To: design team
Subject: kick-off, master arm for our underwater electric manipulator

Pilots want to steer the subsea arm by moving a small copy of it. We need a six-joint, hand-guided master arm for the topside console. The subsea arm copies its joint angles.

**Joints.** Order and travel are those of the subsea arm, and the pilot must feel each end at the same angle: base turn ±175°, shoulder ±130°, elbow ±135°, forearm roll ±175°, wrist ±124°, hand roll ±360°.

**Feel.** Let go, it stays where it is, also with the power off. Moving it should take no more than 15 N at the hand. It must survive a 50 N push at the hand in any pose, also against the stops.

**Commands.** Five, under the thumb: four for jaw and wrist, and one to hold the subsea arm. The unit shows its status.

**Sensing.** Steps of 0.01° or finer, with every angle known at switch-on.

**Size.** At least 300 mm from shoulder to thumb controls. At most 600 mm high with the arm straight up, because of the monitors. Base within 140 x 100 mm. Mass 1.8 kg.

**Console.** Four M4 screws on 70 x 60 mm; 24 V DC, 3 W; RS485 and power through a four-pole size 2B push-pull connector. A 5.5 x 2.1 mm DC plug for the bench.

**Environment.** Dry control room on a ship, with salt air. No cables outside the arm. Technicians on board adjust and repair it with hand tools.

**Business.** 100 a year. Factory cost 3,500 euros, with tooling written off over the first 200 units.

We are a mid-sized maker of marine controls, with our own machining, assembly and test. Our suppliers cover sheet metal, castings, mouldings, forgings, 3D printing, springs, finishing and circuit boards.

---

**What the hand and the weight ask of each joint**

The thumb controls stand 340 mm from the shoulder axis: 111 to the elbow, 98 to the wrist and 131 to the keypad. That clears the 300 mm minimum. A 50 N push there gives 50 x 0.34 = 17 N m at the shoulder, and about as much at the base. The other stops are sized for 12 N m at the elbow, 7.5 at the forearm, 6.5 at the wrist and 2.5 at the handle.

The released arm also pulls on its joints. About 1.18 kg lies beyond the shoulder, with its centre up to 177 mm out: 1.18 x 9.81 x 0.177 = 2.05 N m. I estimate 0.95 N m at the elbow, 0.39 at the forearm and 0.24 at the wrist.

**Holding still without power**

Motors could hold the arm, but not with the power off, and 3 W is little for six of them. A counterweight 100 mm behind the shoulder would weigh 1.18 x 177 / 100 = 2.1 kg, more than the whole unit may. So each joint gets an adjustable friction brake, and the hand does the rest.

**Links that pass beside each other**

A fork hinge in the plane of the links is the obvious elbow. But two 40 mm tubes folded by 135° touch up to 20 / tan 22.5° = 48 mm from the pivot, and at the shoulder's 130° up to 43 mm, so 91 of the upper arm's 111 mm would be thin neck. Instead, each link turns through a right-angle bend and the next one runs beside it. The offset is 70 mm at the shoulder and 64 mm at the elbow, which leaves 30 and 24 mm between the tubes.

**One cartridge for six joints**

Every joint has the same kind of cartridge: an aluminium housing in one link, and a hollow stainless 316 shaft screwed to the next. It sets the tube's size. The front bearing is 26 mm across, the housing's screws need a 37 mm flange around it, and 1.5 mm of wall outside that makes 40 mm.

The bearings are a 6803 in front and a 6900 behind, 24.5 mm apart. The largest tilting moment comes at the base with the arm straight up: 50 x 0.43 = 21 N m, a couple of 21 / 0.0245 = 860 N. Two 6803s side by side, 5 mm apart, would see 4,200 N against a static rating of 1,570 N. Against a stop the front bearing is worse off: the stop pushes sideways with 17 / 0.01625 = 1,050 N just ahead of it, and I estimate up to 1.6 kN in all at the base, slightly over that rating. The elbow and handle cartridges are 3 mm shorter, which brings their brake screws into the open.

**The brake**

An acetal washer, keyed in the housing by six lobes, is squeezed between a nut and a sliding washer on the shaft. The spring force closes through the shaft and bypasses the bearings' balls. Two faces at a mean radius of 9.8 mm, with an assumed friction of 0.2, give 3.9 N mm per newton.

- Base: 289 N, 1.13 N m. Its axis is upright, so the arm's weight turns it only when the ship heels. A lighter 0.34 N m would let the stretched arm swing at about 9° (0.34 / 2.05 = sin 9.5°). The price is heavier turning.
- Shoulder: four stiff disc springs, 619 N, 2.43 N m against 2.05.
- Elbow: 289 N, 1.13 N m against 0.95.
- Forearm: 136 N, 0.53 N m against 0.39.
- Wrist: 99 N, 0.39 N m against 0.24.
- Handle: a wave washer, 17 N, 0.07 N m. The 0.23 kg handle would have to sit 30 mm off its axis to turn by itself.

**Stops beyond a full turn**

A lug on the housing runs in an arc groove in the next link. At 17 N m it presses with 17 / 0.01625 = 1,050 N on 4.3 x 2 mm, or 122 MPa, under half the yield of 6061-T6. For ±175° the groove would close on itself and leave no end to hit. A floating bronze ring between lug and groove adds ±118°. Base and forearm have one, and the handle two. The handle's groove is then the same ±124° as the wrist's, so one bend part serves twice.

**Sensing round a cable**

A small magnet on the shaft's end would block the cable's way. I use a two-track magnetic ring, 18 mm across with a 6 mm bore, read off the axis. Seventeen bits give 360 / 131,072 = 0.003°.

Four wires (ground, 5 V, data, clock) run from board to board through every shaft. Since all joints have stops, they can twist and need no slip rings. In the handle a full turn over a 45 mm liner shortens a wire lying 0.43 mm off the axis by only 0.1 mm. The wires are tied to a post at each end, so no twist reaches a plug. They must be high-flex wire, with 26 strands of 0.05 mm.

**Making a hundred a year**

Die-cast links would suit thousands. Over 200 units, a 20,000 euro die adds 100 euros per unit for each shape, and the seats would still need machining. So base, links and handle are milled from 6061-T6 and anodised black. Each bend is open on its outer side, which lets cutters and screwdrivers in, and one cover design closes all six openings.

Housings, shafts, nuts and washers are turned from bar, with milled details. The key carrier and cable bushes are printed in PA12 and the keys in resin, because moulds would not pay either. Bearings, disc springs, magnetic rings, dowels, switches, display and connectors are bought.

**Base and thumb controls**

The base is a milled box of 121 x 90 x 54 mm. It holds the main board, a two-digit display, three lamps and both sockets. Its 4 mm bottom plate has the four M4 holes for the console.

The handle ends in a 51 mm head with four sector keys round a centre key. Each key presses its switch through a rubber buffer and lands on a stop after 1.7 mm, so a blow bypasses the switch.

**Building and adjusting it**

The arm is built from the handle toward the shoulder. The wrist, forearm and elbow links are each screwed to the shaft beyond them through the open bend, and only then get their own cartridge, which would block the screwdriver. The column goes onto the base's shaft in the same way, and the upper arm, which has no cartridge of its own, joins the two. Wires are tied at mid-travel.

To set a brake, take off a bend cover, the bottom plate or the plug screw in the wrist sleeve. A key slackens the lock screw, and a 2 mm pin holds the nut while the joint is turned.

**Check against the brief**

- Joint order and travel: met for each joint by itself, with a stop at each end. With the arm folded, links can meet each other or the base first. Stretched, it meets a flat console: at 130° of shoulder the keypad would be 340 x cos 50° - 142 = 76 mm below it. Question to the buyer: in which poses must each end be felt, and can the console leave room?
- Stays when released: to be tested. On a level console it holds by calculation if the friction is at least 0.17 (0.2 x 2.05 / 2.43). With the assumed 0.2, the base holds the stretched arm up to 33° of heel (1.13 / 2.05 = sin 33°). As the washers wear, every joint's nut needs taking up.
- 15 N at the hand: missed when folded. Lifting the stretched arm takes (2.43 + 2.05) / 0.34 = 13 N. Folded as parked, with a 91 mm lever and 0.73 N m of weight, it takes 35 N, and more with the hand nearer the shoulder axis. That is the price of holding by friction. Question to the buyer: may the 15 N apply only with the hand at least 300 mm from the shoulder axis ((2.43 + 2.05) / 15 = 0.30 m) and 75 mm from the base axis (1.13 / 15 = 0.075 m)? Both limits rest on the assumed friction and leave nothing to spare, so the force must be measured there.
- 50 N push: to be tested. By estimate the base's front bearing goes slightly over its static rating, so the base first needs a stronger one or a longer cartridge. The stop lugs hold at 122 MPa; screws, dowels and links are still to be worked out.
- Commands and status: met, with five keys, a display and three lamps.
- Steps of 0.01°: met, 0.003°.
- Angles known at switch-on: met for five joints, missed for the handle. Its sensor reads one turn of two, so the controller stores the count, starts in hold and sends only changes. A battery-backed turn counter must be added there; its room and battery life are to be worked out.
- Reach and height: met, 340 and 508 mm.
- Base: met, 126 x 90 mm with its sockets.
- Mass: missed, at an estimated 1.95 kg against 1.8. Thinner walls in base and links must save 0.15 kg, plus the weight of the handle's turn counter; how thin the 50 N push and the covers' grooves and screw threads allow is to be worked out.
- Console screws, connectors and 24 V: met, with M4 holes at 70 x 60 mm, RS485 on the 2B socket and a converter that bears 42 V.
- 3 W: to be tested. The arm's bus takes up to 0.4 A x 5 V = 2 W. RS485 may add 0.2 A x 5 V = 1 W, and controller and display 0.2 A x 3.3 V = 0.7 W, which makes 3.7 W before losses. The real currents must be added up before release, and cut if they exceed 3 W.
- Salt air: to be tested. The 0.2 mm seams are not sealed, the bearings are only shielded, and the disc springs and lock screws are not stainless. Whatever rusts in the test must be replaced in stainless.
- No outside cables: met.
- Hand tools: met for setting brakes and for changing boards, wires or a whole cartridge. Missed for a single bearing, which is pressed in and needs a spacer ground to suit. So four spare cartridges with their bearings ready set go on board, at an extra cost that the buyer has yet to accept: one each for shoulder, elbow and handle, and one that fits base, forearm or wrist and has its brake set there. If the base's new bearing or longer cartridge is not used in the other two, the base needs a fifth spare.
- Cost: not costed. Milling without dies, the common cartridge, the shared bend and cover, and the absence of motors and slip rings serve it.

**Next steps**

1. Handle angle, mass and the base's front bearing: work their changes into the model below, which lacks all three. Release waits for them.
2. The 15 N, the blocked ends and the spare cartridges: get the buyer's answers, also before release.
3. Holding, hand force, 50 N push, 3 W and salt air: test them, also before release.
4. Cost: add it up against the 3,500 euros, also before release.

design.py (build123d, millimetres) builds the pieces and their assembly, and ends with product, the parts list, where each made piece names the folder of its shop programs. Its other words: bodies: what moves as one, the first standing still; joins: how the copies of a body hold; joints: a tree, each at 0 in the pose drawn; stops: copies that meet at the end of a range; followers: pushed along until they touch; cables: drawn only; order: each copy with the way it comes from, and how far; show: about six seconds of the product at work; stands: false if it is held, hung or bolted down; mounted: what a wall, door or bench holds; bends: pressed aside as the other moves; yearly: how many are made in a year; spec: the ratings, loads, sizes and flows of such a product; drives: what moves each axis; tools: tool points with their payload. Part 1 of 3:

FILE: design.py
"""Six-axis replica master arm that commands an underwater electric manipulator."""

import functools
import math

from build123d import *


UP = (Align.CENTER, Align.CENTER, Align.MIN)
DOWN = (Align.CENTER, Align.CENTER, Align.MAX)

# Axes: travel to each side of the middle, and where each stands
TRAVEL = {"base": 175, "shoulder": 130, "elbow": 135, "forearm": 175, "wrist": 124, "handle": 360}
ANGLE = {"base": -49, "shoulder": 122, "elbow": 121, "forearm": 0, "wrist": 69.5, "handle": 13}
JOINTS = list(TRAVEL)

# Links. A leg is measured from the crossing of the bend's two axes to the middle of its seam.
TUBE_D = 40
BEND_R = 23
SEAM = 0.2
WEB_LEG = 32  # the leg that is screwed to a joint's shaft
COLUMN_H, COLUMN_SEAT_LEG = 88, 38
UPPER_ARM_L = 111
ELBOW_SEAT_LEG = 32
ELBOW_WEB_LEG = 61  # place of the forearm's seam
WEB_TURN = {"base": -90, "forearm": 180}  # of a web about its axis
WRIST_SEAT_LEG = 37
SLEEVE_L, SLEEVE_EDGE = 25, 0.15
TUBE_BORE = 30
NOTCH_W, NOTCH_DEPTH, NOTCH_ANGLE = 6.5, 1.2, 22  # pry notch in the upper arm's rim at the elbow
LEAD_IN = 0.3

# Bend cover: the outer half of a bend, hooked in by a lip and screwed down by a tab
COVER_END = 22
COVER_CORNER = 3
COVER_GAP = 0.1
COVER_WALL = 2
TAB_W, TAB_SCREW_Y, TAB_ROOT_R = 5.6, 25.4, 1.2
LIP_R, LIP_L, LIP_ARC = 18.9, 1.5, 84
LIP_GROOVE_R, LIP_GROOVE_W, LIP_GROOVE_DEPTH, LIP_GROOVE_ARC = 17.5, 3, 1.7, 90

# Screw holes
PITCH = {1.6: 0.35, 2: 0.4, 2.5: 0.45, 3: 0.5, 4: 0.7}
CLEAR = {1.6: 1.8, 2: 2.2, 2.5: 2.7, 3: 3.4}
SINK_M2, SINK_M3, HEAD_SUNK = 4, 6.9, 0.1
RIM_M2 = 0.3  # an ISO 7046 M2 head is a cone of 4.4, trimmed to 3.8: its rim, and its countersink's, is this high
PAST_THREAD = 1  # drilled beyond a blind thread

# Joint cartridge. Its z runs from the link with the seat to the link with the web, and is 0 in the seam
SEAT_D, SEAT_DEPTH, SEAT_BORE, SEAT_THREAD = 37, 2, 28.4, 4
PILOT_PLAY = 0.04
FLANGE_TOP = 3
FLANGE_PCD, SCREW_PCD = 32.5, 32.2  # of the stop lug and the dowel, and of the four screws
HOUSING_D, HOUSING_END, HOUSING_ROOM_D = 28, -31.4, 22.4
SHORT = 3  # the cartridges of elbow and handle are this much shorter between their bearings; each length brings its lock screw into the open
SHORTER = {j: SHORT if j in ("elbow", "handle") else 0 for j in JOINTS}
HOUSING_STEP_X, HOUSING_STEP_Z = 8, -29  # cut back toward the outside of a bend, to clear its cover
SHAFT_BORE, SHAFT_MOUTH_D, SHAFT_MOUTH_Z, SHAFT_FLANGE_D, SHAFT_FLANGE_T, SHAFT_PCD = 6, 11, -2.5, 24, 4, 20
SKIRT_D, WEB_BACK, WEB_HOLE = 37.5, 10, 12
DOWEL_D, DOWEL_L, DOWEL_IN, DOWEL_OUT, DOWEL_PRESS_HOLE, DOWEL_HOLE, SEAT_DOWEL_DEPTH = 2.5, 6, 3.5, 3.1, 2.48, 2.55, 3.6

FRONT_BORE, FRONT_D, FRONT_W = 17, 26, 5  # 6803, static rating 1.57 kN
REAR_BORE, REAR_D, REAR_W = 10, 22, 6  # 6900, static rating 1.27 kN
BEARING_FIT = 0.01  # off both diameters: seats of tolerance class M7, journals of g5
FRONT_BEARING_Z, REAR_BEARING_Z = FLANGE_TOP - FRONT_W, -27
CHAMBER_D, HOUSING_SHOULDER_D, HOUSING_SHOULDER_W = 23.2, 20, 1
SHIM_BORE, SHIM_D, SHIM_T = 17.2, 20, 0.4  # chosen from 0.2 to 0.7, in steps of 0.05, so that the seam is 0.2
SPACER_BORE, SPACER_D, SPACER_T = 10.1, 13, 0.5  # ground to suit, so that the magnet carrier, screwed home, preloads the bearings with 60 N
SHAFT_FLANGE_Z, SHAFT_END = FLANGE_TOP + SHIM_T, REAR_BEARING_Z - SPACER_T
WEB_FACE, WEB_SEAT = SHAFT_FLANGE_Z, SHAFT_FLANGE_Z + SHAFT_FLANGE_T

# Brake, between the bearings: an acetal washer, tight in the housing, is squeezed between the bearing nut and a washer on the shaft's square
NUT_THREAD, ADJUSTER_THREAD, SHAFT_PITCH, RELIEF_D, RELIEF_W, RELIEF_UNDER = 16, 11, 0.75, 14.9, 1.2, 0.2  # the relief reaches under the bearing
BRAKE_D, BRAKE_FLANGE_T = 22.6, 1.2
BEARING_NUT_T, NUT_BOSS_D, NUT_BOSS, NUT_FLATS = 3, 19.2, 0.3, 20
NUT_PILOT_D, NUT_PILOT_L = 17.6, 1.5  # centres the friction washer on its way into the housing
FRICTION_D, FRICTION_BORE, FRICTION_T, LOBE_CHAMFER = 21.6, NUT_PILOT_D + 0.2, 3.5, 0.4
FLUTES, FLUTE_D, FLUTE_R, FLUTE_Z, LOBE_PRESS, LOBE_ROOT_R = 6, 3, 10.9, -9, 0.06, 1.05
FLUTE_MOUTH_D, FLUTE_MOUTH_ANGLE = 3.9, 60  # the lobes meet these funnels 1.8 before the front bearing's press begins
FLUTE_MOUTH_DEPTH = FLUTE_MOUTH_D / 2 / math.tan(math.radians(FLUTE_MOUTH_ANGLE / 2))  # to the cone's point
SQUARE_FLATS, SQUARE_D, SQUARE_FROM, SQUARE_TO, SQUARE_PLAY, SQUARE_CORNER = 11.4, 14.7, -7.7, -9.7, 0.05, 1.05  # the pressure washer slides on it; it leaves the friction washer 0.8 to wear
PRESSURE_T = 1.5
FRICTION_Z = FRONT_BEARING_Z - BEARING_NUT_T - FRICTION_T
PRESSURE_Z = FRICTION_Z - PRESSURE_T
ADJUSTER_D, ADJUSTER_T, ADJUSTER_FROM, ADJUSTER_TO = 18, 5, -10.9, -20.7  # and the ends of its thread on the shaft
TOMMY_D, TOMMY_DEPTH, TOMMY_ANGLES = 2, 2, (60, 120, 240, 300)  # a pin in one of these holes holds the nut while the joint is turned
LOCK_SCREW_Z, KEY_HOLE_D, KEY_HOLE_Z = 2.9, 5.5, -17.4  # the hole lets in each joint's lock screw over all its take-up
KEY_NOTCH_D, KEY_NOTCH_Y = 3.4, 21.5  # in the column, under the cover's tab: the lock screw stays in reach over all its take-up
KEY_PLUG_THREAD, KEY_PLUG_L, KEY_PLUG_SUNK, KEY_PLUG_AT = 3, 6, 0.3, -19.7  # a countersunk screw shuts the key's way through the wrist sleeve
SPRING_D, SPRING_BORE = 22.5, 11.2
SPRING_H = {"Stiff disc spring": 1.45, "Disc spring": 1.4, "Wave washer": 1.38}  # unloaded
SPRING_SHIM_BORE, SPRING_SHIM_T = 12, 1  # behind the wave washer
# Each joint's springs, how many stand in series, and how far the adjusting nut squeezes each. Two faces with 0.2 of friction at a mean radius of 9.8 give 3.9 N mm a newton.
# Each brake holds the released arm in every pose, and is otherwise set light, for the hand.
BRAKES = {"base": ("Disc spring", 4, 0.26),  # 289 N, 1.13 N m, against 1.12 at 33 degrees of heel
          "shoulder": ("Stiff disc spring", 4, 0.4),  # 619 N, 2.43 N m, against 2.05
          "elbow": ("Disc spring", 2, 0.26),  # 289 N, 1.13 N m, against 0.95
          "forearm": ("Disc spring", 4, 0.1),  # 136 N, 0.53 N m, against 0.39
          "wrist": ("Disc spring", 4, 0.07),  # 99 N, 0.39 N m, against 0.24
          "handle": ("Wave washer", 1, 0.4)}  # 17 N, 0.07 N m

# Encoder: a nonius ring on a carrier that unscrews from the shaft, and a board on two studs
MAGNET_D, MAGNET_T, GLUE_PLAY, MAGNET_PLAY = 18, 1.5, 0.1, 0.04
STEM_THREAD, STEM_PITCH, STEM_L, STEM_PILOT_D, STEM_PILOT_L, STEM_PLAY = 8, 0.5, 8, 8.2, 1.5, 0.02
STEM_RELIEF_D, STEM_THREAD_END = 7.3, STEM_PILOT_L + RELIEF_W
STEM_SEAT_L, STEM_TAPPED = 3, 8.8  # in the shaft's end
CUP_D, CUP_FLOOR, CUP_H = 21.4, 1, 2.2
CUP_SLOTS, CUP_SLOT_W, CUP_SLOT_R = 4, 3, 9.5  # for the teeth of a tube key 22 x 19, which passes between magnet and housing
ENCODER_T, ENCODER_SHIFT, ENCODER_PCD, ENCODER_THREAD, ENCODER_SCREW_ANGLE = 1, 1.7, 25.2, 3.6, 100
STUD_D, STUD_H, STUD_HOLE, STUD_ANGLE = 1.5, 0.8, 1.55, 120
ENCODER_SOCKET_X, ENCODER_SOCKET_Y = -8.2, 4

# Harness: on each side of a joint the wires are sleeved and tied to a post, and between the two they twist in a PTFE liner
WIRE_SLEEVE_D, WIRE_SLEEVE_BORE, WIRE_SLEEVE_L, TIE_POST_D, TIE_POST_H = 3, 1.5, 6, 6, 4.8
TIE_W, TIE_T, TIE_BITE = 2.2, 0.7, 0.3  # two turns of lacing tape
LINER_D, LINER_BORE, LINER_SEAT_D, LINER_PLAY = 5, 4, 5.3, 0.3
BRIDGE_T, BRIDGE_W, BRIDGE_HUB_D, BRIDGE_EAR_D, BRIDGE_BLEND, BRIDGE_SEAT_Z = 2.4, 2, 7.6, 3, 1.6, 1.7  # on the encoder board
BRIDGE_RELIEF, BRIDGE_SPAN = 0.5, 21.6  # clear of the board's tracks
BUSH_FLANGE_D, BUSH_FLANGE_T, BUSH_L, BUSH_PLAY, BUSH_SEAT_Z = 14, 1, 2.6, 0.2, 1.6  # in the web
BUSH_NOSE_D, BUSH_NOSE_L, BUSH_FUNNEL, BUSH_LIP, BUSH_KEY_W, BUSH_KEY_R = 9, 3, 1, 0.8, 3, 8
BUSH_Z = WEB_SEAT + BUSH_PLAY
LINER_L = BUSH_Z + BUSH_SEAT_Z - HOUSING_END + ENCODER_T + BRIDGE_SEAT_Z - LINER_PLAY

# Stops: a lug on the housing runs in a groove of the web. They bear 17 N m, which is 50 N on the stretched arm
LUG_W, LUG_H, LUG_ARC, STOP_GROOVE_W, STOP_GROOVE_DEPTH = 4.3, 2.4, 30, 4.6, 2.4
# Where a groove alone would leave no land between its ends, floating rings add their travel to the groove's
RING_Z = {"base": [3.2], "forearm": [3.2], "handle": [-1.8, 0.8]}
RING_ROOM, RING_T, RING_BORE, RING_D, RING_HORN, RING_PLAY = 5, 2.4, 24.1, 36.8, 6, 0.1  # the room is in the wrist sleeve; horn and play are in degrees
RING_TRAVEL = (TRAVEL["handle"] - TRAVEL["wrist"]) / 2  # so that wrist and handle have the same groove
RING_ANGLE = {"base": [0], "forearm": [0], "handle": [-RING_TRAVEL / 2, RING_TRAVEL / 2]}  # from mid-travel: the handle's rings hang against each other
RING_COUNT = {j: len(RING_Z.get(j, [])) for j in JOINTS}
GROOVE_TRAVEL = {j: TRAVEL[j] - RING_COUNT[j] * RING_TRAVEL for j in JOINTS}

# Handle: x along the tube from the sleeve's seam, the keys toward z
HEAD_X, HEAD_D, HEAD_TOP, HEAD_BOTTOM, HEAD_EDGE, NECK_R = 74, 51, 20.5, -8, 1.5, 9
RAMP_FROM, RAMP_TO, RAMP_R, HEAD_UNDER_EDGE = 26, 44, 12, 1.8
HANDLE_BORE_L, HANDLE_THREAD, PASSAGE_D, PASSAGE_Z = 25, 5, 20, 4
SPIGOT_RELIEF = 0.3  # the spigot only centres the handle: it stops short of the sleeve's floor, and the shoulder alone bears
SPIGOT_L = SEAT_DEPTH - SPIGOT_RELIEF
HEAD_ROOM_D, HEAD_RIM_Z, KEYPAD_D = 47, 18.5, 38
HEAD_PCD, HEAD_BOSS_R, HEAD_BOSS_Z, HEAD_BOSS_BLEND, HEAD_THREAD = 42.2, 2, 13.3, 3.2, 4.5
HANDLE_COVER_D, HANDLE_COVER_T = 46.8, 2
HEAD_SPACER_D, HEAD_SPACER_NECK_D, HEAD_SPACER_L = 4.5, 3.2, HEAD_BOSS_Z - HEAD_BOTTOM - HANDLE_COVER_T  # from the cover to the bosses

# Keypad
KEY_D, KEY_RIM_D, KEY_RIM_Z, KEY_DISH_Z, KEY_GAP = 37.4, 32.5, 23.3, 20.5, 0.4
CENTRE_KEY_D, CENTRE_KEY_Z = 15.2, 22.6
KEY_UNDER_Z, KEY_FLANGE_D, KEY_FLANGE_BORE, KEY_FLANGE_W, KEY_FLANGE_T = HEAD_RIM_Z, 41, 34.8, 16, 1.5
KEY_R, KEY_STEM_W, KEY_STEM_T, KEY_STEM_CORNER, KEY_PLAY, GUIDE_WALL = 12.8, 6.4, 5.6, 0.5, 0.15, 1.2
CENTRE_FLANGE_D, CENTRE_SKIRT_BORE, CENTRE_ROOF_Z = 17.4, 12.4, 18
CARRIER_D, CARRIER_T, CARRIER_Z, POST_D, POST_PCD, POST_PILOT = 37.4, 4, 3, 5, 29, 1.7
FORK_W, FORK_SLOT, FORK_OUT_D = 6.4, HEAD_SPACER_NECK_D + 0.2, HEAD_ROOM_D - 0.6
KEY_BOARD_D, KEY_BOARD_Z, BOARD_T, KEY_SOCKET_X = 37.4, -1, 1.6, -8
SWITCH_FREE_H, SWITCH_TRAVEL = 5, 1.3  # long-travel tactile switch 6.5 x 6
KEY_PRELOAD, KEY_OVERTRAVEL = 0.3, 0.7  # a key rests on its switch, and goes on past its end to a stop: both outlast the printed pieces' 0.25
BUFFER_D, BUFFER_T, BUFFER_OUT, BUFFER_POCKET_D = 3.2, 3, 1, 4  # rubber of 60 Shore A between key and switch: it takes the overtravel with about 10 N
SWITCH_H, SWITCH_STROKE = SWITCH_FREE_H - KEY_PRELOAD, SWITCH_TRAVEL - KEY_PRELOAD
KEY_STROKE, BUFFER_Z = SWITCH_STROKE + KEY_OVERTRAVEL, KEY_BOARD_Z + SWITCH_H

# Base: x from the connector wall toward the column
BASE_L, BASE_W, BASE_H, BASE_SIDE_L, BASE_NOSE_W, BASE_CORNER, BASE_BEVEL = 121, 90, 54, 82, 32, 6, 1.5
COLUMN_X = 98
FOOT_OUT = 0.5  # the fixing screws squeeze the feet into their pockets, until the base sits on the console
BASE_TOP = FOOT_OUT + BASE_H
BASE_WALL, BASE_ROOF, BASE_STEP_Z, BASE_STEP_X, BASE_ROOM_R = 3.5, 3, FOOT_OUT + 45, 76, 6.5
PLATE_T, PLATE_INSET, PLATE_PLAY, PLATE_BOSS_R, PLATE_THREAD = 4, 1.5, 0.15, 4, 7
PLATE_SCREWS = [(6.5, -38.5), (21, 38.5), (102, -22), (102, 22)]  # the second stands back from its corner, for the spanner on the link socket's nut
FEET = [(x, s * y) for x, y in ((8.5, 26), (76, 36), (111, 10)) for s in (-1, 1)]
FOOT_D, FOOT_H, FOOT_POCKET_D = 10, 3, 11.5
FIXING_X, FIXING_L, FIXING_W = 52, 70, 60  # four M4 for a console
DISPLAY_X, DISPLAY_Y, WINDOW_L, WINDOW_W, WINDOW_R = 44, -18, 15, 10, 0.8  # window's corners rounded
LAMP_X, LAMP_PITCH, LAMP_D = 30.5, 10, 2
LAMPS = [(LAMP_X, DISPLAY_Y + i * LAMP_PITCH) for i in (-1, 0, 1)]
DISPLAY_BOSSES, DISPLAY_BOSS_D, DISPLAY_THREAD = [(22, DISPLAY_Y), (58, DISPLAY_Y)], 7, 5.5
DISPLAY_BOARD_X, DISPLAY_BOARD_L, DISPLAY_BOARD_W, DISPLAY_H, DISPLAY_SOCKET = 40, 44, 36, 5.8, (51.5, DISPLAY_Y + 12)
FITTING_Z, LINK_Y, LINK_HOLE, LINK_FLATS, LINK_CUP_PCD = FOOT_OUT + 35.5, 21, 15.1, 13.6, 4.8  # panel hole of the push-pull socket 2B (M15 x 1)
JACK_Y, JACK_HOLE = -19, 8.1  # panel hole of the DC jack (M8 x 0.75)
MAIN_X, MAIN_L, MAIN_W, MAIN_HOLES, STANDOFF_L, STANDOFF_FLATS = 48, 64, 68, (56, 46), 8, 5.5
MAIN_Z = FOOT_OUT + PLATE_T + STANDOFF_L
MAIN_SOCKETS = {"link": (-14, LINK_Y), "jack": (-18, JACK_Y), "arm": (27, 9), "display": (27, -6.5)}  # from the board's middle
SH_W, SH_T, SH_H, SH_MATED, SH_DEPTH = 6, 2.9, 4.25, 6.3, 3  # JST SH, 4 poles; the side-entry socket is the same, lying down
SH_PITCH = 1
DISPLAY_SH_W = SH_W + SH_PITCH  # JST SH, 5 poles: the display's 3.3 V lead and the arm's 5 V leads can't be swapped
PH_T, PH_H, PH_MATED, PH_DEPTH = 4.5, 6, 8, 4.5  # JST PH, top entry
PLUG_GRIP = 0.06  # friction lock of both


def polar(radius, angle):
    return radius * math.cos(math.radians(angle)), radius * math.sin(math.radians(angle))


def four(pcd):
    """Four places on the diagonals."""
    return [polar(pcd / 2, 45 + 90 * i) for i in range(4)]


def rectangle_corners(x, length, width):
    return [(x + s * length / 2, t * width / 2) for s in (-1, 1) for t in (-1, 1)]


def seat_end(leg):
    """The cartridge's frame at the end of a bend's leg along y; its dowel lies on the inside of the bend."""
    return Plane((0, leg, 0), x_dir=(-1, 0, 0), z_dir=(0, 1, 0)).location


def web_end(leg, joint):
    """The cartridge's frame at the end of a bend's leg along x."""
    return Plane((leg, 0, 0), x_dir=(0, 1, 0), z_dir=(-1, 0, 0)).location * Rot(0, 0, WEB_TURN.get(joint, 0))


FAR_BEND = Pos(0, UPPER_ARM_L, 0) * Rot(180, 0, 0)  # the upper arm's second bend


def turned(points):
    """A solid of revolution about z from (radius, z) corners."""
    with BuildPart() as part:
        with BuildSketch(Plane.XZ):
            Polygon(*points, align=None)
        revolve(axis=Axis.Z)
    return part.part


def tapped(d, depth):
    """A blind tapped hole from z = 0 downward."""
    core = (d - PITCH[d]) / 2
    return turned([(0, 0), (0, -depth - PAST_THREAD - 0.6 * core), (core, -depth - PAST_THREAD), (core, -depth), (d / 2, -depth), (d / 2, 0)])


def reamed(d, depth):
    """A blind reamed hole from z = 0 downward."""
    core, drilled = round(d - 0.2, 1) / 2, depth + 0.6
    return turned([(0, 0), (0, -drilled - 0.36 * core), (core, -drilled), (core, -depth), (d / 2, -depth), (d / 2, 0)])


def countersunk_hole(d, sink, depth, rim=0):
    """A clearance hole with a 90 degree countersink that starts rim deep, from z = 0 downward."""
    r = CLEAR[d] / 2
    return turned([(0, 0), (0, -depth), (r, -depth), (r, r - sink / 2 - rim), (sink / 2, -rim), *[(sink / 2, 0)] * (rim > 0)])


def arc_slot(radius, width, arc):
    with BuildSketch() as slot:
        with BuildLine(mode=Mode.PRIVATE) as path:
            CenterArc((0, 0), radius, -arc / 2, arc)
        SlotArc(path.wire(), width)
    return slot.sketch


@functools.cache
def seat_room(bore_l):
    """What a link loses to take a joint's housing: pilot recess, bore, four M2 threads and the dowel's hole."""
    r, face, dowel = SEAT_D / 2, -SEAM / 2, reamed(DOWEL_HOLE, SEAT_DOWEL_DEPTH)
    with BuildPart() as room:
        add(turned([(0, 0), (0, -bore_l), (SEAT_BORE / 2, -bore_l), (SEAT_BORE / 2, -SEAT_DEPTH), (r, -SEAT_DEPTH), (r, face - LEAD_IN), (r + LEAD_IN, face), (r + LEAD_IN, 0)]))
        thread = tapped(2, SEAT_THREAD)
        with Locations(*[(x, y, -SEAT_DEPTH) for x, y in four(SCREW_PCD)]):
            add(thread)
        with Locations((-FLANGE_PCD / 2, 0, -SEAT_DEPTH)):
            add(dowel)
    return room.part


def lug_outline():
    return arc_slot(FLANGE_PCD / 2, LUG_W, LUG_ARC)


def stop_arc(travel):
    """The arc between the centres of a stop groove's ends."""
    return LUG_ARC + 2 * (travel - math.degrees((STOP_GROOVE_W - LUG_W) / FLANGE_PCD))


def web_groove(joint):
    """The height of a web's face, and the middle and arc of its groove. A single ring lies in the skirt, and its lug is opposite the housing's."""
    single = RING_COUNT[joint] == 1
    return WEB_FACE + RING_T * single, 180 * single, stop_arc(GROOVE_TRAVEL[joint])


@functools.cache
def web_room(joint, bore_l):
    """What a link loses to be screwed to a joint's shaft: dust skirt, stop groove, pilot recess, room for the bush and its key, holes and the bore behind the web."""
    face, middle, arc = web_groove(joint)
    r, groove, bush, bush_z = SHAFT_FLANGE_D / 2, arc_slot(FLANGE_PCD / 2, STOP_GROOVE_W, arc), BUSH_FLANGE_D / 2 + BUSH_PLAY, WEB_SEAT + BUSH_FLANGE_T + BUSH_PLAY
    with BuildPart() as room:
        add(turned([(0, 0), (SKIRT_D / 2, 0), (SKIRT_D / 2, face), (r + LEAD_IN, face), (r, face + LEAD_IN), (r, WEB_SEAT), (bush, WEB_SEAT), (bush, bush_z), (WEB_HOLE / 2, bush_z),
                    (WEB_HOLE / 2, WEB_BACK), (TUBE_BORE / 2, WEB_BACK), (TUBE_BORE / 2, bore_l), (0, bore_l)]))
        with BuildSketch(Plane.XY.offset(face)):
            add(groove, rotation=middle)
        extrude(amount=STOP_GROOVE_DEPTH)
        with BuildSketch(Plane.XY.offset(WEB_SEAT)):
            SlotCenterPoint((-BUSH_KEY_R / 2, 0), (0, 0), BUSH_KEY_W)
        extrude(amount=bush_z - WEB_SEAT)
        with BuildSketch(Plane.XY.offset(WEB_SEAT)):
            with Locations(*four(SHAFT_PCD)):
                Circle(CLEAR[2.5] / 2)
            with Locations((SHAFT_PCD / 2, 0)):
                Circle(DOWEL_HOLE / 2)
        extrude(amount=WEB_BACK - WEB_SEAT)
    return room.part


def quarter_bend(radius):
    """A quarter torus from the x axis to the y axis."""
    with BuildPart() as bend:
        with BuildSketch(Plane((BEND_R, 0, 0), x_dir=(0, 1, 0), z_dir=(1, 0, 0))):
            Circle(radius)
        revolve(axis=Axis((BEND_R, BEND_R, 0), (0, 0, -1)), revolution_arc=90)
    return bend.part


def cover_outline(inset):
    """The cover as seen on the plane of its bend."""
    end, far = COVER_END - inset, -TUBE_D
    with BuildSketch() as outline:
        Polygon((far, far), (end, far), (end, end), (far, end), align=None)
        with Locations((COVER_END, COVER_END)):
            Circle(COVER_END + inset, mode=Mode.SUBTRACT)
        fillet([v for v in outline.vertices() if min(v.X, v.Y) > -1], COVER_CORNER - inset)
    return outline.sketch


def tab_outline(inset):
    """The cover's tab as seen along its screw: the sketch's x is the bend's y."""
    end, half = COVER_END - inset, TAB_W / 2 + COVER_GAP - inset
    with BuildSketch() as outline:
        with Locations((end - 1, 0)):
            Rectangle(2, TAB_W + 6)
        with Locations((TAB_SCREW_Y, 0)):
            Circle(half)
            Rectangle(TAB_SCREW_Y - end, 2 * half, align=(Align.MAX, Align.CENTER))
        fillet([v for v in outline.vertices() if abs(v.X - end) < 0.01 and abs(v.Y) < half + 0.01], TAB_ROOT_R + inset)
    return outline.sketch


TAB_PLANE = Plane.YZ.offset(COVER_WALL - TUBE_D / 2)  # where the tab bears


@functools.cache
def cover_room():
    """What a bend loses to its cover: the opening, the tab's pocket and thread, and the lip's groove."""
    opening, tab, groove = cover_outline(0), tab_outline(0), arc_slot(LIP_GROOVE_R, LIP_GROOVE_W, LIP_GROOVE_ARC)
    with BuildPart() as room:
        extrude(opening, amount=TUBE_D, both=True)
        with BuildSketch(TAB_PLANE):
            add(tab)
        extrude(amount=-2 * COVER_WALL)
        with BuildSketch(TAB_PLANE):
            with Locations((TAB_SCREW_Y, 0)):
                Circle(1)
        extrude(amount=5)
        with BuildSketch(Plane.YZ.offset(COVER_END)):
            add(groove, rotation=180)
        extrude(amount=LIP_GROOVE_DEPTH)
    return room.part


def bend_link(seat_leg, web_leg, joint):
    """A link of one bend: the joint's web toward x, a seat toward y."""
    skin, cover, seat, web = quarter_bend(TUBE_D / 2), cover_room(), seat_room(seat_leg + TUBE_D / 2), web_room(joint, web_leg + TUBE_D / 2)
    with BuildPart() as link:
        add(skin)
        with BuildSketch(Plane.YZ.offset(BEND_R)):
            Circle(TUBE_D / 2)
        extrude(amount=web_leg - SEAM / 2 - BEND_R)
        with BuildSketch(Plane.XZ.offset(-BEND_R)):
            Circle(TUBE_D / 2)
        extrude(amount=BEND_R - seat_leg + SEAM / 2)
        add(cover, mode=Mode.SUBTRACT)
        add(seat_end(seat_leg) * seat, mode=Mode.SUBTRACT)
        add(web_end(web_leg, joint) * web, mode=Mode.SUBTRACT)
    return link.part


def make_column():
    link = bend_link(COLUMN_SEAT_LEG, COLUMN_H, "base")
    with BuildPart() as column:
        add(link)
        with BuildSketch(TAB_PLANE):
            with Locations((KEY_NOTCH_Y, 0)):
                Circle(KEY_NOTCH_D / 2)
        extrude(amount=TUBE_D / 4, mode=Mode.SUBTRACT)
    return column.part


def make_elbow():
    return bend_link(ELBOW_SEAT_LEG, ELBOW_WEB_LEG, "forearm")


def make_wrist_bend():
    return bend_link(WRIST_SEAT_LEG, WEB_LEG, "wrist")


def make_upper_arm():
    skin, cover = quarter_bend(TUBE_D / 2), cover_room()
    shoulder, elbow = (web_end(WEB_LEG, j) * web_room(j, WEB_LEG + TUBE_D / 2) for j in ("shoulder", "elbow"))
    with BuildPart() as arm:
        add([skin, FAR_BEND * skin])
        with BuildSketch(Plane.XZ.offset(-BEND_R)):
            Circle(TUBE_D / 2)
        extrude(amount=2 * BEND_R - UPPER_ARM_L)
        with BuildSketch(Plane.YZ.offset(BEND_R)):
            with Locations((0, 0), (UPPER_ARM_L, 0)):
                Circle(TUBE_D / 2)
        extrude(amount=WEB_LEG - SEAM / 2 - BEND_R)
        add([cover, FAR_BEND * cover], mode=Mode.SUBTRACT)
        add([shoulder, FAR_BEND * elbow], mode=Mode.SUBTRACT)
        with BuildSketch(Plane.XZ):
            Circle(TUBE_BORE / 2)
        extrude(amount=-UPPER_ARM_L, mode=Mode.SUBTRACT)
        with Locations(FAR_BEND * web_end(WEB_LEG, "elbow") * Rot(0, 0, NOTCH_ANGLE) * Pos(TUBE_D / 2, 0, 0)):
            Box(5, NOTCH_W, NOTCH_DEPTH, align=UP, mode=Mode.SUBTRACT)
    return arm.part


def make_bend_cover():
    outside, inside, outline, tab = quarter_bend(TUBE_D / 2), quarter_bend(TUBE_D / 2 - COVER_WALL), cover_outline(COVER_GAP), tab_outline(COVER_GAP)
    with BuildPart() as lug:
        with BuildSketch(TAB_PLANE):
            add(tab)
        extrude(amount=-2 * COVER_WALL)
        with BuildPart(mode=Mode.INTERSECT):
            add(outside)
            with BuildSketch(Plane.XZ.offset(-BEND_R)):
                Circle(TUBE_D / 2)
            extrude(amount=-2 * TAB_W)
    with BuildPart() as cover:
        add(outside)
        add(inside, mode=Mode.SUBTRACT)
        extrude(outline, amount=TUBE_D, both=True, mode=Mode.INTERSECT)
        add(lug.part)
        with BuildSketch(Plane.YZ.offset(COVER_END - COVER_GAP)):
            Circle(LIP_R)
            Circle(TUBE_D / 2 - COVER_WALL, mode=Mode.SUBTRACT)
            Rectangle(TUBE_D, 2 * polar(LIP_R, LIP_ARC / 2)[1], align=(Align.MAX, Align.CENTER), mode=Mode.INTERSECT)
        extrude(amount=LIP_L)
        add(COVER_SCREW * countersunk_hole(2, SINK_M2, 2 * COVER_WALL, RIM_M2), mode=Mode.SUBTRACT)
    return cover.part


COVER_SCREW = Pos(-TUBE_D / 2, TAB_SCREW_Y, 0) * Rot(0, -90, 0)
KEY_PLUG_MOUTH = Pos(TUBE_D / 2, 0, KEY_PLUG_AT) * Rot(0, 90, 0)


def make_wrist_sleeve():
    """In the frame of the handle's cartridge; the front recess also holds the stop rings."""
    r, out, front, back = SEAT_D / 2, TUBE_D / 2, -SEAM / 2, -SLEEVE_L
    with BuildPart() as sleeve:
        add(turned([(out, front), (r + LEAD_IN, front), (r, front - LEAD_IN), (r, -SEAT_DEPTH - RING_ROOM), (SEAT_BORE / 2, -SEAT_DEPTH - RING_ROOM),
                    (SEAT_BORE / 2, back + SEAT_DEPTH), (r, back + SEAT_DEPTH), (r, back + LEAD_IN), (r + LEAD_IN, back), (out - SLEEVE_EDGE, back), (out, back + SLEEVE_EDGE)]))
        with Locations(*four(SCREW_PCD)):
            Hole(CLEAR[2] / 2)
        with Locations((-FLANGE_PCD / 2, 0)):  # takes the housing's dowel and the handle's
            Hole(DOWEL_HOLE / 2)
        with BuildSketch(Plane.YZ):  # the key's way to the handle's brake, tapped for its plug
            with Locations((0, KEY_PLUG_AT)):
                Circle(KEY_PLUG_THREAD / 2)
        extrude(amount=TUBE_D, mode=Mode.SUBTRACT)
        with Locations(KEY_PLUG_MOUTH):
            Cone(0, SINK_M3 / 2 + KEY_PLUG_SUNK, SINK_M3 / 2 + KEY_PLUG_SUNK, align=DOWN, mode=Mode.SUBTRACT)
    return sleeve.part


@functools.cache
def handle_skin():
    """The tube, blended into the round head, with its underside rising to the head's."""
    low, far = -TUBE_D / 2, HEAD_X + HEAD_D
    foot = (2 * RAMP_FROM - RAMP_TO, 2 * low - HEAD_BOTTOM)
    with BuildPart() as skin:
        with BuildSketch(Plane.YZ):
            Circle(TUBE_D / 2)
        extrude(amount=HEAD_X)
        with Locations(Pos(HEAD_X, 0, 0)):
            Cylinder(HEAD_D / 2, 2 * TUBE_D)
        fillet(skin.edges().filter_by(GeomType.BSPLINE), NECK_R)
        with BuildSketch(Plane.XZ) as side:
            Polygon((-1, foot[1]), foot, (RAMP_TO, HEAD_BOTTOM), (far, HEAD_BOTTOM), (far, HEAD_TOP), (-1, HEAD_TOP), align=None)
            fillet([v for v in side.vertices() if abs(v.X - RAMP_TO) < 0.01], RAMP_R)
        extrude(amount=HEAD_D, both=True, mode=Mode.INTERSECT)
        underside = [f for f in skin.faces() if f.normal_at().Z < -0.5 and abs(f.normal_at(0.2, 0.3).Y) < 1e-6]
        rim = [e for f in underside for e in f.edges() if e.geom_type != GeomType.LINE]
        fillet(rim, HEAD_UNDER_EDGE)
        fillet(skin.faces().filter_by(Plane.XY).sort_by(Axis.Z)[-1].edges(), HEAD_EDGE)
    return skin.part


def head_room_outline():
    """The head's hollow between its four screw bosses."""
    with BuildSketch() as outline:
        Circle(HEAD_ROOM_D / 2)
        with PolarLocations(HEAD_PCD / 2, 4, start_angle=45):
            SlotCenterPoint((2, 0), (0, 0), 2 * HEAD_BOSS_R, mode=Mode.SUBTRACT)
        offset(amount=-HEAD_BOSS_BLEND)
        offset(amount=HEAD_BOSS_BLEND)
    return outline.sketch


HANDLE_END = Plane((0, 0, 0), x_dir=(0, 1, 0), z_dir=(-1, 0, 0)).location  # looks at the sleeve


def make_handle():
    skin, room, r = handle_skin(), head_room_outline(), (SEAT_D - PILOT_PLAY) / 2
    spigot = turned([(0, 0), (r, 0), (r, SPIGOT_L - LEAD_IN), (r - LEAD_IN, SPIGOT_L), (0, SPIGOT_L)])
    end_thread, head_thread, dowel = tapped(2, HANDLE_THREAD), tapped(2, HEAD_THREAD), reamed(DOWEL_PRESS_HOLE, DOWEL_IN)
    with BuildPart() as handle:
        add([skin, HANDLE_END * spigot])
        with BuildSketch(Plane.YZ.offset(-SPIGOT_L)):
            Circle(SEAT_BORE / 2)
        extrude(amount=SPIGOT_L + HANDLE_BORE_L, mode=Mode.SUBTRACT)
        with BuildSketch(Plane.YZ):  # cable way into the head
            with Locations((0, PASSAGE_Z)):
                Circle(PASSAGE_D / 2)
        extrude(amount=HEAD_X, mode=Mode.SUBTRACT)
        add([HANDLE_END * Pos(x, y, SPIGOT_L) * end_thread for x, y in four(SCREW_PCD)], mode=Mode.SUBTRACT)
        add(HANDLE_END * Pos(-FLANGE_PCD / 2, 0, SPIGOT_L) * dowel, mode=Mode.SUBTRACT)
        with Locations((HEAD_X, 0, HEAD_BOTTOM)):
            Cylinder(HEAD_ROOM_D / 2, HEAD_BOSS_Z - HEAD_BOTTOM, align=UP, mode=Mode.SUBTRACT)
            Cylinder(KEYPAD_D / 2, TUBE_D, align=UP, mode=Mode.SUBTRACT)
        with BuildSketch(Plane((HEAD_X, 0, HEAD_BOSS_Z))):
            add(room)
        extrude(amount=HEAD_RIM_Z - HEAD_BOSS_Z, mode=Mode.SUBTRACT)
        add([Pos(HEAD_X + x, y, HEAD_BOSS_Z) * Rot(180, 0, 0) * head_thread for x, y in four(HEAD_PCD)], mode=Mode.SUBTRACT)
    return handle.part


def make_handle_cover():
    """Its outer face is z = 0 and looks up."""
    hole = countersunk_hole(2, SINK_M2, HANDLE_COVER_T, RIM_M2)
    with BuildPart() as cover:
        Cylinder(HANDLE_COVER_D / 2, HANDLE_COVER_T, align=DOWN)
        with Locations(*four(HEAD_PCD)):
            add(hole, mode=Mode.SUBTRACT)
    return cover.part


def make_head_spacer():
    """Takes a head screw's force from the cover to the boss. The key carrier lies on its shoulder, out of that force."""
    bore, body, neck, shoulder = CLEAR[2] / 2, HEAD_SPACER_D / 2, HEAD_SPACER_NECK_D / 2, HEAD_SPACER_L - CARRIER_T
    return turned([(bore, 0), (body, 0), (body, shoulder), (neck, shoulder), (neck, HEAD_SPACER_L), (bore, HEAD_SPACER_L)])


def make_sector_key():
    """The key toward x, in the frame of the head."""
    inner, outer = CENTRE_KEY_D / 2 + KEY_GAP, KEY_D / 2
    with BuildPart() as key:
        with BuildSketch(Plane.XZ.rotated((0, 0, -45))):
            with BuildLine():
                Polyline((inner, KEY_DISH_Z), (inner, KEY_UNDER_Z), (outer, KEY_UNDER_Z), (outer, HEAD_TOP), (KEY_RIM_D / 2, KEY_RIM_Z))
                SagittaArc((inner, KEY_DISH_Z), (KEY_RIM_D / 2, KEY_RIM_Z), 0.5)
            make_face()
        revolve(axis=Axis.Z, revolution_arc=90)
        with Locations(Rot(0, 0, 45), Rot(0, 0, -45)):
            Box(2 * KEY_D, KEY_GAP, 2 * KEY_D, mode=Mode.SUBTRACT)
        with BuildSketch(Plane.XY.offset(KEY_UNDER_Z)):  # flange under the head's rim
            Circle(KEY_FLANGE_D / 2)
            Circle(KEY_FLANGE_BORE / 2, mode=Mode.SUBTRACT)
            Rectangle(KEY_D, KEY_FLANGE_W, align=(Align.MIN, Align.CENTER), mode=Mode.INTERSECT)
        extrude(amount=-KEY_FLANGE_T)
        with BuildSketch(Plane.XY.offset(KEY_UNDER_Z)):  # stem
            with Locations((KEY_R, 0)):
                RectangleRounded(KEY_STEM_T, KEY_STEM_W, KEY_STEM_CORNER)
        extrude(amount=BUFFER_Z + BUFFER_OUT - KEY_UNDER_Z)
        chamfer(key.faces().sort_by(Axis.Z)[0].edges(), LEAD_IN)
        with Locations((KEY_R, 0, BUFFER_Z)):  # the buffer has room to bulge
            Cylinder(BUFFER_POCKET_D / 2, BUFFER_T, align=UP, mode=Mode.SUBTRACT)
    return key.part


def make_centre_key():
    """Its skirt lands on the board and takes a blow off the switch; its flange lies under the carrier."""
    r, flange, skirt, stem, pocket = CENTRE_KEY_D / 2, CENTRE_FLANGE_D / 2, CENTRE_SKIRT_BORE / 2, KEY_STEM_W / 2, BUFFER_POCKET_D / 2
    foot, tip, floor = KEY_BOARD_Z + KEY_STROKE, BUFFER_Z + BUFFER_OUT, BUFFER_Z + BUFFER_T
    with BuildPart() as key:
        with BuildSketch(Plane.XZ):
            with BuildLine():
                Polyline((0, CENTRE_KEY_Z), (0, floor), (pocket, floor), (pocket, tip), (stem, tip), (stem, CENTRE_ROOF_Z), (skirt, CENTRE_ROOF_Z), (skirt, foot),
                         (flange, foot), (flange, CARRIER_Z), (r, CARRIER_Z), (r, KEY_DISH_Z))
                TangentArc((0, CENTRE_KEY_Z), (r, KEY_DISH_Z), tangent=(1, 0))
            make_face()
        revolve(axis=Axis.Z)
    return key.part


def make_key_buffer():
    with BuildPart() as buffer:
        Cylinder(BUFFER_D / 2, BUFFER_T, align=UP)
    return buffer.part


def make_key_carrier():
    """Guides the five keys, carries the key board on four posts, and sits with four forks on the necks of the head's spacers. The tops of the stems' guides stop the sector keys."""
    bore, way_t, way_w = CENTRE_KEY_D / 2 + KEY_PLAY, KEY_STEM_T + 2 * KEY_PLAY, KEY_STEM_W + 2 * KEY_PLAY
    with BuildPart() as carrier:
        with BuildSketch(Plane.XY.offset(HEAD_BOSS_Z)):
            Circle(CARRIER_D / 2)
            with PolarLocations(HEAD_PCD / 2, 4, start_angle=45):
                Rectangle(2 * FORK_W, FORK_W)
                SlotCenterPoint((FORK_W / 2, 0), (0, 0), FORK_SLOT, mode=Mode.SUBTRACT)
            Circle(FORK_OUT_D / 2, mode=Mode.INTERSECT)
        extrude(amount=-CARRIER_T)
        with Locations((0, 0, CARRIER_Z)):
            Cylinder(bore + GUIDE_WALL, HEAD_BOSS_Z - CARRIER_Z, align=UP)
        with BuildSketch(Plane.XY.offset(CARRIER_Z)):
            with PolarLocations(0, 2, angular_range=180):
                RectangleRounded(2 * KEY_R + way_t + 2 * GUIDE_WALL, way_w + 2 * GUIDE_WALL, KEY_STEM_CORNER + GUIDE_WALL)
        extrude(amount=KEY_UNDER_Z - KEY_STROKE - CARRIER_Z)
        with Locations(*[(x, y, KEY_BOARD_Z) for x, y in four(POST_PCD)]):
            Cylinder(POST_D / 2, HEAD_BOSS_Z - KEY_BOARD_Z, align=UP)
            Cylinder(POST_PILOT / 2, TUBE_D, align=UP, mode=Mode.SUBTRACT)
        with BuildSketch(Plane.XY.offset(CARRIER_Z)):
            Circle(bore)
            with PolarLocations(KEY_R, 4):
                RectangleRounded(way_t, way_w, KEY_STEM_CORNER)
        extrude(amount=KEY_UNDER_Z - CARRIER_Z, mode=Mode.SUBTRACT)
    return carrier.part


def housing_outside(short):
    """From the encoder's end to the flange's face."""
    r, body, end, c = (SEAT_D - PILOT_PLAY) / 2, HOUSING_D / 2, HOUSING_END + short, LEAD_IN
    return [(body - c, end), (body, end + c), (body, -SEAT_DEPTH), (r - c, -SEAT_DEPTH), (r, c - SEAT_DEPTH), (r, FLANGE_TOP)]


def housing_front_bore(short):
    """From the flange's face inward: the front bearing's seat and the brake's chamber."""
    seat, chamber, floor = (FRONT_D - BEARING_FIT) / 2, CHAMBER_D / 2, REAR_BEARING_Z + short + REAR_W + HOUSING_SHOULDER_W
    return [(seat + LEAD_IN, FLANGE_TOP), (seat, FLANGE_TOP - LEAD_IN), (seat, FRONT_BEARING_Z), (chamber, FRONT_BEARING_Z), (chamber, floor), (HOUSING_SHOULDER_D / 2, floor)]


def housing_rear_bore(short):
    """From the encoder's end inward: the magnet's room and the rear bearing's seat."""
    room, seat, mouth = HOUSING_ROOM_D / 2, (REAR_D - BEARING_FIT) / 2, REAR_BEARING_Z + short
    return [(room, HOUSING_END + short), (room, mouth - 0.5), (seat, mouth), (seat, mouth + REAR_W), (HOUSING_SHOULDER_D / 2, mouth + REAR_W)]


ENCODER_SCREWS, ENCODER_STUDS = ([polar(ENCODER_PCD / 2, s * angle) for s in (1, -1)] for angle in (ENCODER_SCREW_ANGLE, STUD_ANGLE))


def cartridge_housing(short):
    body, lug, end = turned([*housing_outside(short), *housing_front_bore(short), *housing_rear_bore(short)[::-1]]), lug_outline(), HOUSING_END + short
    hole, thread = countersunk_hole(2, SINK_M2, FLANGE_TOP + SEAT_DEPTH, RIM_M2), tapped(1.6, ENCODER_THREAD)
    with BuildPart() as housing:
        add(body)
        with BuildSketch(Plane.XY.offset(FLANGE_TOP)):
            add(lug)
        extrude(amount=LUG_H)
        with Locations(*[(x, y, FLANGE_TOP) for x, y in four(SCREW_PCD)]):
            add(hole, mode=Mode.SUBTRACT)
        with Locations((-FLANGE_PCD / 2, 0, -SEAT_DEPTH)):  # dowel, pressed in
            Cylinder(DOWEL_PRESS_HOLE / 2, FLANGE_TOP + SEAT_DEPTH, align=UP, mode=Mode.SUBTRACT)
        with BuildSketch(Plane.XY.offset(FRONT_BEARING_Z)):  # flutes for the friction washer's lobes
            with PolarLocations(FLUTE_R, FLUTES, start_angle=180 / FLUTES):
                Circle(FLUTE_D / 2)
        extrude(amount=FLUTE_Z - FRONT_BEARING_Z, mode=Mode.SUBTRACT)
        with Locations((0, 0, FRONT_BEARING_Z)), PolarLocations(FLUTE_R, FLUTES, start_angle=180 / FLUTES):
            Cone(0, FLUTE_MOUTH_D / 2, FLUTE_MOUTH_DEPTH, align=DOWN, mode=Mode.SUBTRACT)
        with BuildSketch(Plane.YZ):  # lets in the lock screw, its key and the pin that holds the nut
            with Locations((0, KEY_HOLE_Z + short)):
                Circle(KEY_HOLE_D / 2)
        extrude(amount=HOUSING_D, mode=Mode.SUBTRACT)
        with Locations((HOUSING_STEP_X, 0, HOUSING_STEP_Z + short)):
            Box(HOUSING_D, HOUSING_D, HOUSING_D, align=(Align.MIN, Align.CENTER, Align.MAX), mode=Mode.SUBTRACT)
        with Locations(*[(x, y, end) for x, y in ENCODER_STUDS]):
            Cylinder(STUD_D / 2, STUD_H, align=DOWN)
        add([Pos(x, y, end) * Rot(180, 0, 0) * thread for x, y in ENCODER_SCREWS], mode=Mode.SUBTRACT)
    return housing.part


def make_joint_housing():
    return cartridge_housing(0)


def make_short_housing():
    return cartridge_housing(SHORT)

def shaft_outside(extra, short):
    """From the rear end to the flange's face: rear journal, the adjusting nut's thread, the square's round, the bearing nut's thread, relief, front journal and flange."""
    rear, small, square, large, relief, front, r = (d / 2 for d in (REAR_BORE - BEARING_FIT, ADJUSTER_THREAD, SQUARE_D, NUT_THREAD, RELIEF_D, FRONT_BORE - BEARING_FIT, SHAFT_FLANGE_D - PILOT_PLAY))
    end, journal, step, top, c = SHAFT_END + short, ADJUSTER_TO + short, FRONT_BEARING_Z + RELIEF_UNDER, WEB_SEAT + extra, LEAD_IN
    return [(rear - c, end), (rear, end + c), (rear, journal), (small, journal + small - rear), (small, SQUARE_TO), (square, SQUARE_TO), (square, SQUARE_FROM),
            (large, SQUARE_FROM + large - square), (large, step - RELIEF_W), (relief, step - RELIEF_W), (relief, step), (front - c, step), (front, step + c), (front, SHAFT_FLANGE_Z),
            (r, SHAFT_FLANGE_Z), (r, top - c), (r - c, top)]


def shaft_inside(extra, short):
    """From the flange's face to the rear end: the wide mouth, the cable way, and the thread and pilot for the magnet carrier."""
    mouth, bore, core, thread, pilot = (d / 2 for d in (SHAFT_MOUTH_D, SHAFT_BORE, STEM_THREAD - STEM_PITCH, STEM_THREAD, STEM_PILOT_D))
    end = SHAFT_END + short
    top, tapped_to, seat, point = WEB_SEAT + extra, end + STEM_TAPPED, end + STEM_SEAT_L, math.tan(math.radians(20))
    return [(mouth + LEAD_IN, top), (mouth, top - LEAD_IN), (mouth, SHAFT_MOUTH_Z), (bore, SHAFT_MOUTH_Z - (mouth - bore) * point), (bore, tapped_to + PAST_THREAD + (core - bore) * point),
            (core, tapped_to + PAST_THREAD), (core, tapped_to), (thread, tapped_to), (thread, seat), (pilot, seat), (pilot, end)]


def shaft(extra, short):
    """A hollow shaft whose flange is thicker by extra."""
    body = turned([*shaft_outside(extra, short), *shaft_inside(extra, short)])
    with BuildPart() as part:
        add(body)
        with BuildSketch(Plane.XY.offset(SQUARE_FROM)):
            Circle(NUT_THREAD / 2)
            Rectangle(SQUARE_FLATS, SQUARE_FLATS, mode=Mode.SUBTRACT)
        extrude(amount=SQUARE_TO - SQUARE_FROM, mode=Mode.SUBTRACT)
        with BuildSketch(Plane.XY.offset(SHAFT_FLANGE_Z)):
            with Locations(*four(SHAFT_PCD)):
                Circle(2.5 / 2)
            with Locations((SHAFT_PCD / 2, 0)):  # dowel, pressed in
                Circle(DOWEL_PRESS_HOLE / 2)
        extrude(amount=SHAFT_FLANGE_T + extra, mode=Mode.SUBTRACT)
    return part.part


def make_joint_shaft():
    return shaft(0, 0)


def make_elbow_shaft():
    return shaft(0, SHORT)


def make_handle_shaft():
    return shaft(RING_ROOM, SHORT)


def plain_ring(bore, d, thickness):
    with BuildPart() as ring:
        with BuildSketch():
            Circle(d / 2)
            Circle(bore / 2, mode=Mode.SUBTRACT)
        extrude(amount=thickness)
    return ring.part


def make_bearing_spacer():
    return plain_ring(SPACER_BORE, SPACER_D, SPACER_T)


def make_bearing_nut():
    """Clamps the front bearing on the shaft. Its flat face, z = 0, is one of the two friction faces."""
    with BuildPart() as nut:
        Cylinder(BRAKE_D / 2, BRAKE_FLANGE_T, align=UP)
        with BuildSketch():
            Circle(BRAKE_D / 2)
            Rectangle(NUT_FLATS, 2 * BRAKE_D, mode=Mode.INTERSECT)
        extrude(amount=BEARING_NUT_T - NUT_BOSS)
        Cylinder(NUT_BOSS_D / 2, BEARING_NUT_T, align=UP)
        Cylinder(NUT_PILOT_D / 2, NUT_PILOT_L, align=DOWN)
        chamfer(nut.faces().sort_by(Axis.Z)[0].edges(), LEAD_IN)
        Hole(NUT_THREAD / 2)
    return nut.part


def friction_outline():
    """Its lobes are a light press in the housing's flutes."""
    with BuildSketch() as outline:
        Circle(FRICTION_D / 2)
        with PolarLocations(FLUTE_R, FLUTES, start_angle=180 / FLUTES):
            Circle((FLUTE_D + LOBE_PRESS) / 2)
        offset(amount=LOBE_ROOT_R)
        offset(amount=-LOBE_ROOT_R)
    return outline.sketch


def make_friction_washer():
    """Its chamfered face, z = 0, goes into the housing first."""
    outline = friction_outline()
    with BuildPart() as washer:
        extrude(outline, amount=FRICTION_T, dir=(0, 0, 1))
        chamfer(washer.faces().sort_by(Axis.Z)[0].edges(), LOBE_CHAMFER)
        Hole(FRICTION_BORE / 2)
    return washer.part


def square_hole_outline():
    with BuildSketch() as outline:
        RectangleRounded(SQUARE_FLATS + SQUARE_PLAY, SQUARE_FLATS + SQUARE_PLAY, SQUARE_CORNER)
    return outline.sketch


def make_pressure_washer():
    hole = square_hole_outline()
    with BuildPart() as washer:
        with BuildSketch():
            Circle(BRAKE_D / 2)
            add(hole, mode=Mode.SUBTRACT)
        extrude(amount=PRESSURE_T)
    return washer.part


def make_adjusting_nut():
    """With the cover, the bottom plate or the sleeve's plug off, a key through the housing slackens the lock screw, and a pin holds the nut while the joint is turned.
    The screw then locks it again, in whichever of its two holes is in reach."""
    tommy = turned([(0, 0), (0, -TOMMY_DEPTH - 0.3 * TOMMY_D), (TOMMY_D / 2, -TOMMY_DEPTH), (TOMMY_D / 2, 0)])
    with BuildPart() as nut:
        Cylinder(BRAKE_D / 2, BRAKE_FLANGE_T, align=DOWN)
        Cylinder(ADJUSTER_D / 2, ADJUSTER_T, align=DOWN)
        Hole(ADJUSTER_THREAD / 2)
        with BuildSketch(Plane.YZ):
            with Locations((0, -LOCK_SCREW_Z)):
                Circle(3 / 2)
        extrude(amount=BRAKE_D, both=True, mode=Mode.SUBTRACT)
        add([Rot(0, 0, angle) * Pos(ADJUSTER_D / 2, 0, -LOCK_SCREW_Z) * Rot(0, 90, 0) * tommy for angle in TOMMY_ANGLES], mode=Mode.SUBTRACT)
    return nut.part


def stem_outside():
    """The magnet carrier, from the stem's tip to the cup's rim; it bears on the shaft's end at z = 0."""
    thread, relief, pilot, cup = STEM_THREAD / 2, STEM_RELIEF_D / 2, (STEM_PILOT_D - STEM_PLAY) / 2, CUP_D / 2
    return [(thread - LEAD_IN, STEM_L), (thread, STEM_L - LEAD_IN), (thread, STEM_THREAD_END), (relief, STEM_THREAD_END), (relief, STEM_PILOT_L), (pilot - LEAD_IN, STEM_PILOT_L),
            (pilot, STEM_PILOT_L - LEAD_IN), (pilot, 0), (cup, 0), (cup, -CUP_H)]


def make_magnet_carrier():
    """Holds the rear bearing on the shaft. It goes in with thread locker, and a tube key in its slots draws it onto the shaft's end with 2 N m; it comes off with the magnet whole."""
    seat, bore = (MAGNET_D + MAGNET_PLAY) / 2, SHAFT_BORE / 2
    body = turned([*stem_outside(), (seat, -CUP_H), (seat, -CUP_FLOOR), (bore + LEAD_IN, -CUP_FLOOR), (bore, LEAD_IN - CUP_FLOOR), (bore, STEM_L - LEAD_IN), (bore + LEAD_IN, STEM_L)])
    with BuildPart() as carrier:
        add(body)
        with BuildSketch():
            with PolarLocations(CUP_SLOT_R, CUP_SLOTS):
                SlotCenterPoint((CUP_SLOT_W / 2, 0), (0, 0), CUP_SLOT_W)
        extrude(amount=-CUP_H, mode=Mode.SUBTRACT)
    return carrier.part


def tie_post_outline(d):
    """Half a round, toward x; the wires' sleeve lies in its hollow."""
    with BuildSketch() as outline:
        Circle(d / 2)
        Rectangle(d, 2 * d, align=(Align.MAX, Align.CENTER), mode=Mode.SUBTRACT)
    return outline.sketch


def bridge_outline():
    (x, y), _ = ENCODER_SCREWS
    with BuildSketch() as outline:
        Circle(BRIDGE_HUB_D / 2)
        with Locations((x, 0)):
            Rectangle(BRIDGE_W, 2 * y)
        with Locations(*ENCODER_SCREWS):
            Circle(BRIDGE_EAR_D / 2)
        fillet(outline.vertices().filter_by(lambda v: abs(abs(v.X - x) - BRIDGE_W / 2) < 0.01), BRIDGE_BLEND)
    return outline.sketch


def make_cable_bridge():
    """Stands on the encoder board under its two screws. It holds the liner's end off board and magnet, and its post takes the twist off the plug."""
    outline, post = bridge_outline(), tie_post_outline(TIE_POST_D)
    with BuildPart() as bridge:
        extrude(outline, amount=BRIDGE_T, dir=(0, 0, 1))
        extrude(post, amount=BRIDGE_T + TIE_POST_H, dir=(0, 0, 1))
        Box(HOUSING_D, BRIDGE_SPAN, BRIDGE_RELIEF, align=UP, mode=Mode.SUBTRACT)
        Cylinder(LINER_SEAT_D / 2, BRIDGE_SEAT_Z, align=UP, mode=Mode.SUBTRACT)
        Hole(WIRE_SLEEVE_D / 2)
        with Locations(*ENCODER_SCREWS):
            Hole(CLEAR[1.6] / 2)
    return bridge.part


def make_cable_bush():
    """Its flange, from z = 0 up, is shut in between shaft and web, and keyed in the web. Its nose takes the liner's other end, and a lip keeps the tie on its post."""
    seat, nose, flange, body = LINER_SEAT_D / 2, BUSH_NOSE_D / 2, BUSH_FLANGE_D / 2, WEB_HOLE / 2 - BUSH_PLAY
    round_part = turned([(0, BUSH_SEAT_Z), (seat, BUSH_SEAT_Z), (seat, BUSH_FUNNEL - BUSH_NOSE_L), (seat + BUSH_FUNNEL, -BUSH_NOSE_L), (nose, -BUSH_NOSE_L), (nose, 0), (flange, 0),
                         (flange, BUSH_FLANGE_T), (body, BUSH_FLANGE_T), (body, BUSH_L - LEAD_IN), (body - LEAD_IN, BUSH_L), (0, BUSH_L)])
    post, lip = tie_post_outline(TIE_POST_D), tie_post_outline(TIE_POST_D + 2 * BUSH_LIP)
    with BuildPart() as bush:
        add(round_part)
        with BuildSketch():
            SlotCenterPoint((-(BUSH_KEY_R + body) / 2, 0), (-body, 0), BUSH_KEY_W - 2 * BUSH_PLAY)
        extrude(amount=BUSH_FLANGE_T)
        extrude(Pos(0, 0, BUSH_L) * post, amount=TIE_POST_H, dir=(0, 0, 1))
        extrude(Pos(0, 0, BUSH_L + TIE_POST_H) * lip, amount=BUSH_LIP, dir=(0, 0, -1))
        Hole(WIRE_SLEEVE_D / 2)
    return bush.part


def ring_outline():
    """A hoop with a sector, whose hollow flanks take the lug before it."""
    arc = stop_arc(RING_TRAVEL + RING_PLAY)
    way, horn = arc_slot(FLANGE_PCD / 2, STOP_GROOVE_W, arc), arc / 2 + RING_HORN
    with BuildSketch() as outline:
        Polygon((0, 0), polar(TUBE_D, horn), (-TUBE_D, 0), polar(TUBE_D, -horn), align=None)
        Circle(RING_D / 2, mode=Mode.INTERSECT)
        Circle(FLANGE_PCD / 2)
        add(way, mode=Mode.SUBTRACT)
        Circle(RING_BORE / 2, mode=Mode.SUBTRACT)
    return outline.sketch


def make_stop_ring():
    """It floats on the shaft's flange; its own lug stands on the sector's middle."""
    outline, lug = ring_outline(), lug_outline()
    with BuildPart() as ring:
        extrude(outline, amount=RING_T, dir=(0, 0, 1))
        with BuildSketch(Plane.XY.offset(RING_T)):
            add(lug, rotation=180)
        extrude(amount=LUG_H)
    return ring.part


def base_outline(inset):
    with BuildSketch() as outline:
        Polygon((0, -BASE_W / 2), (BASE_SIDE_L, -BASE_W / 2), (BASE_L, -BASE_NOSE_W / 2), (BASE_L, BASE_NOSE_W / 2), (BASE_SIDE_L, BASE_W / 2), (0, BASE_W / 2), align=None)
        if inset:
            offset(amount=-inset, kind=Kind.INTERSECTION)
        fillet(outline.vertices(), BASE_CORNER - inset)
    return outline.sketch


def base_room_outline(upper):
    """The base's hollow between its screw bosses; the upper part stops short of the column's seat and leaves the display's bosses."""
    wall = base_outline(BASE_WALL)
    with BuildSketch() as outline:
        add(wall)
        with Locations(*PLATE_SCREWS):
            Circle(PLATE_BOSS_R, mode=Mode.SUBTRACT)
        if upper:
            Rectangle(2 * BASE_STEP_X, BASE_W, mode=Mode.INTERSECT)
    with BuildSketch() as rounded:
        add(outline.faces().sort_by(SortBy.AREA)[-1])
        offset(amount=-BASE_ROOM_R)
        offset(amount=BASE_ROOM_R)
        if upper:
            with Locations(*DISPLAY_BOSSES):
                Circle(DISPLAY_BOSS_D / 2, mode=Mode.SUBTRACT)
    return rounded.sketch


def link_hole_outline():
    """Its two flats keep the socket from turning."""
    with BuildSketch() as outline:
        Circle(LINK_HOLE / 2)
        Rectangle(LINK_FLATS, 2 * LINK_HOLE, mode=Mode.INTERSECT)
        fillet([v for v in outline.vertices() if abs(v.Y) > 1], 1.6)
    return outline.sketch


BASE_SEAT = Pos(COLUMN_X, 0, BASE_TOP + SEAM / 2) * Rot(0, 0, 180)  # the key hole looks into the base's hollow
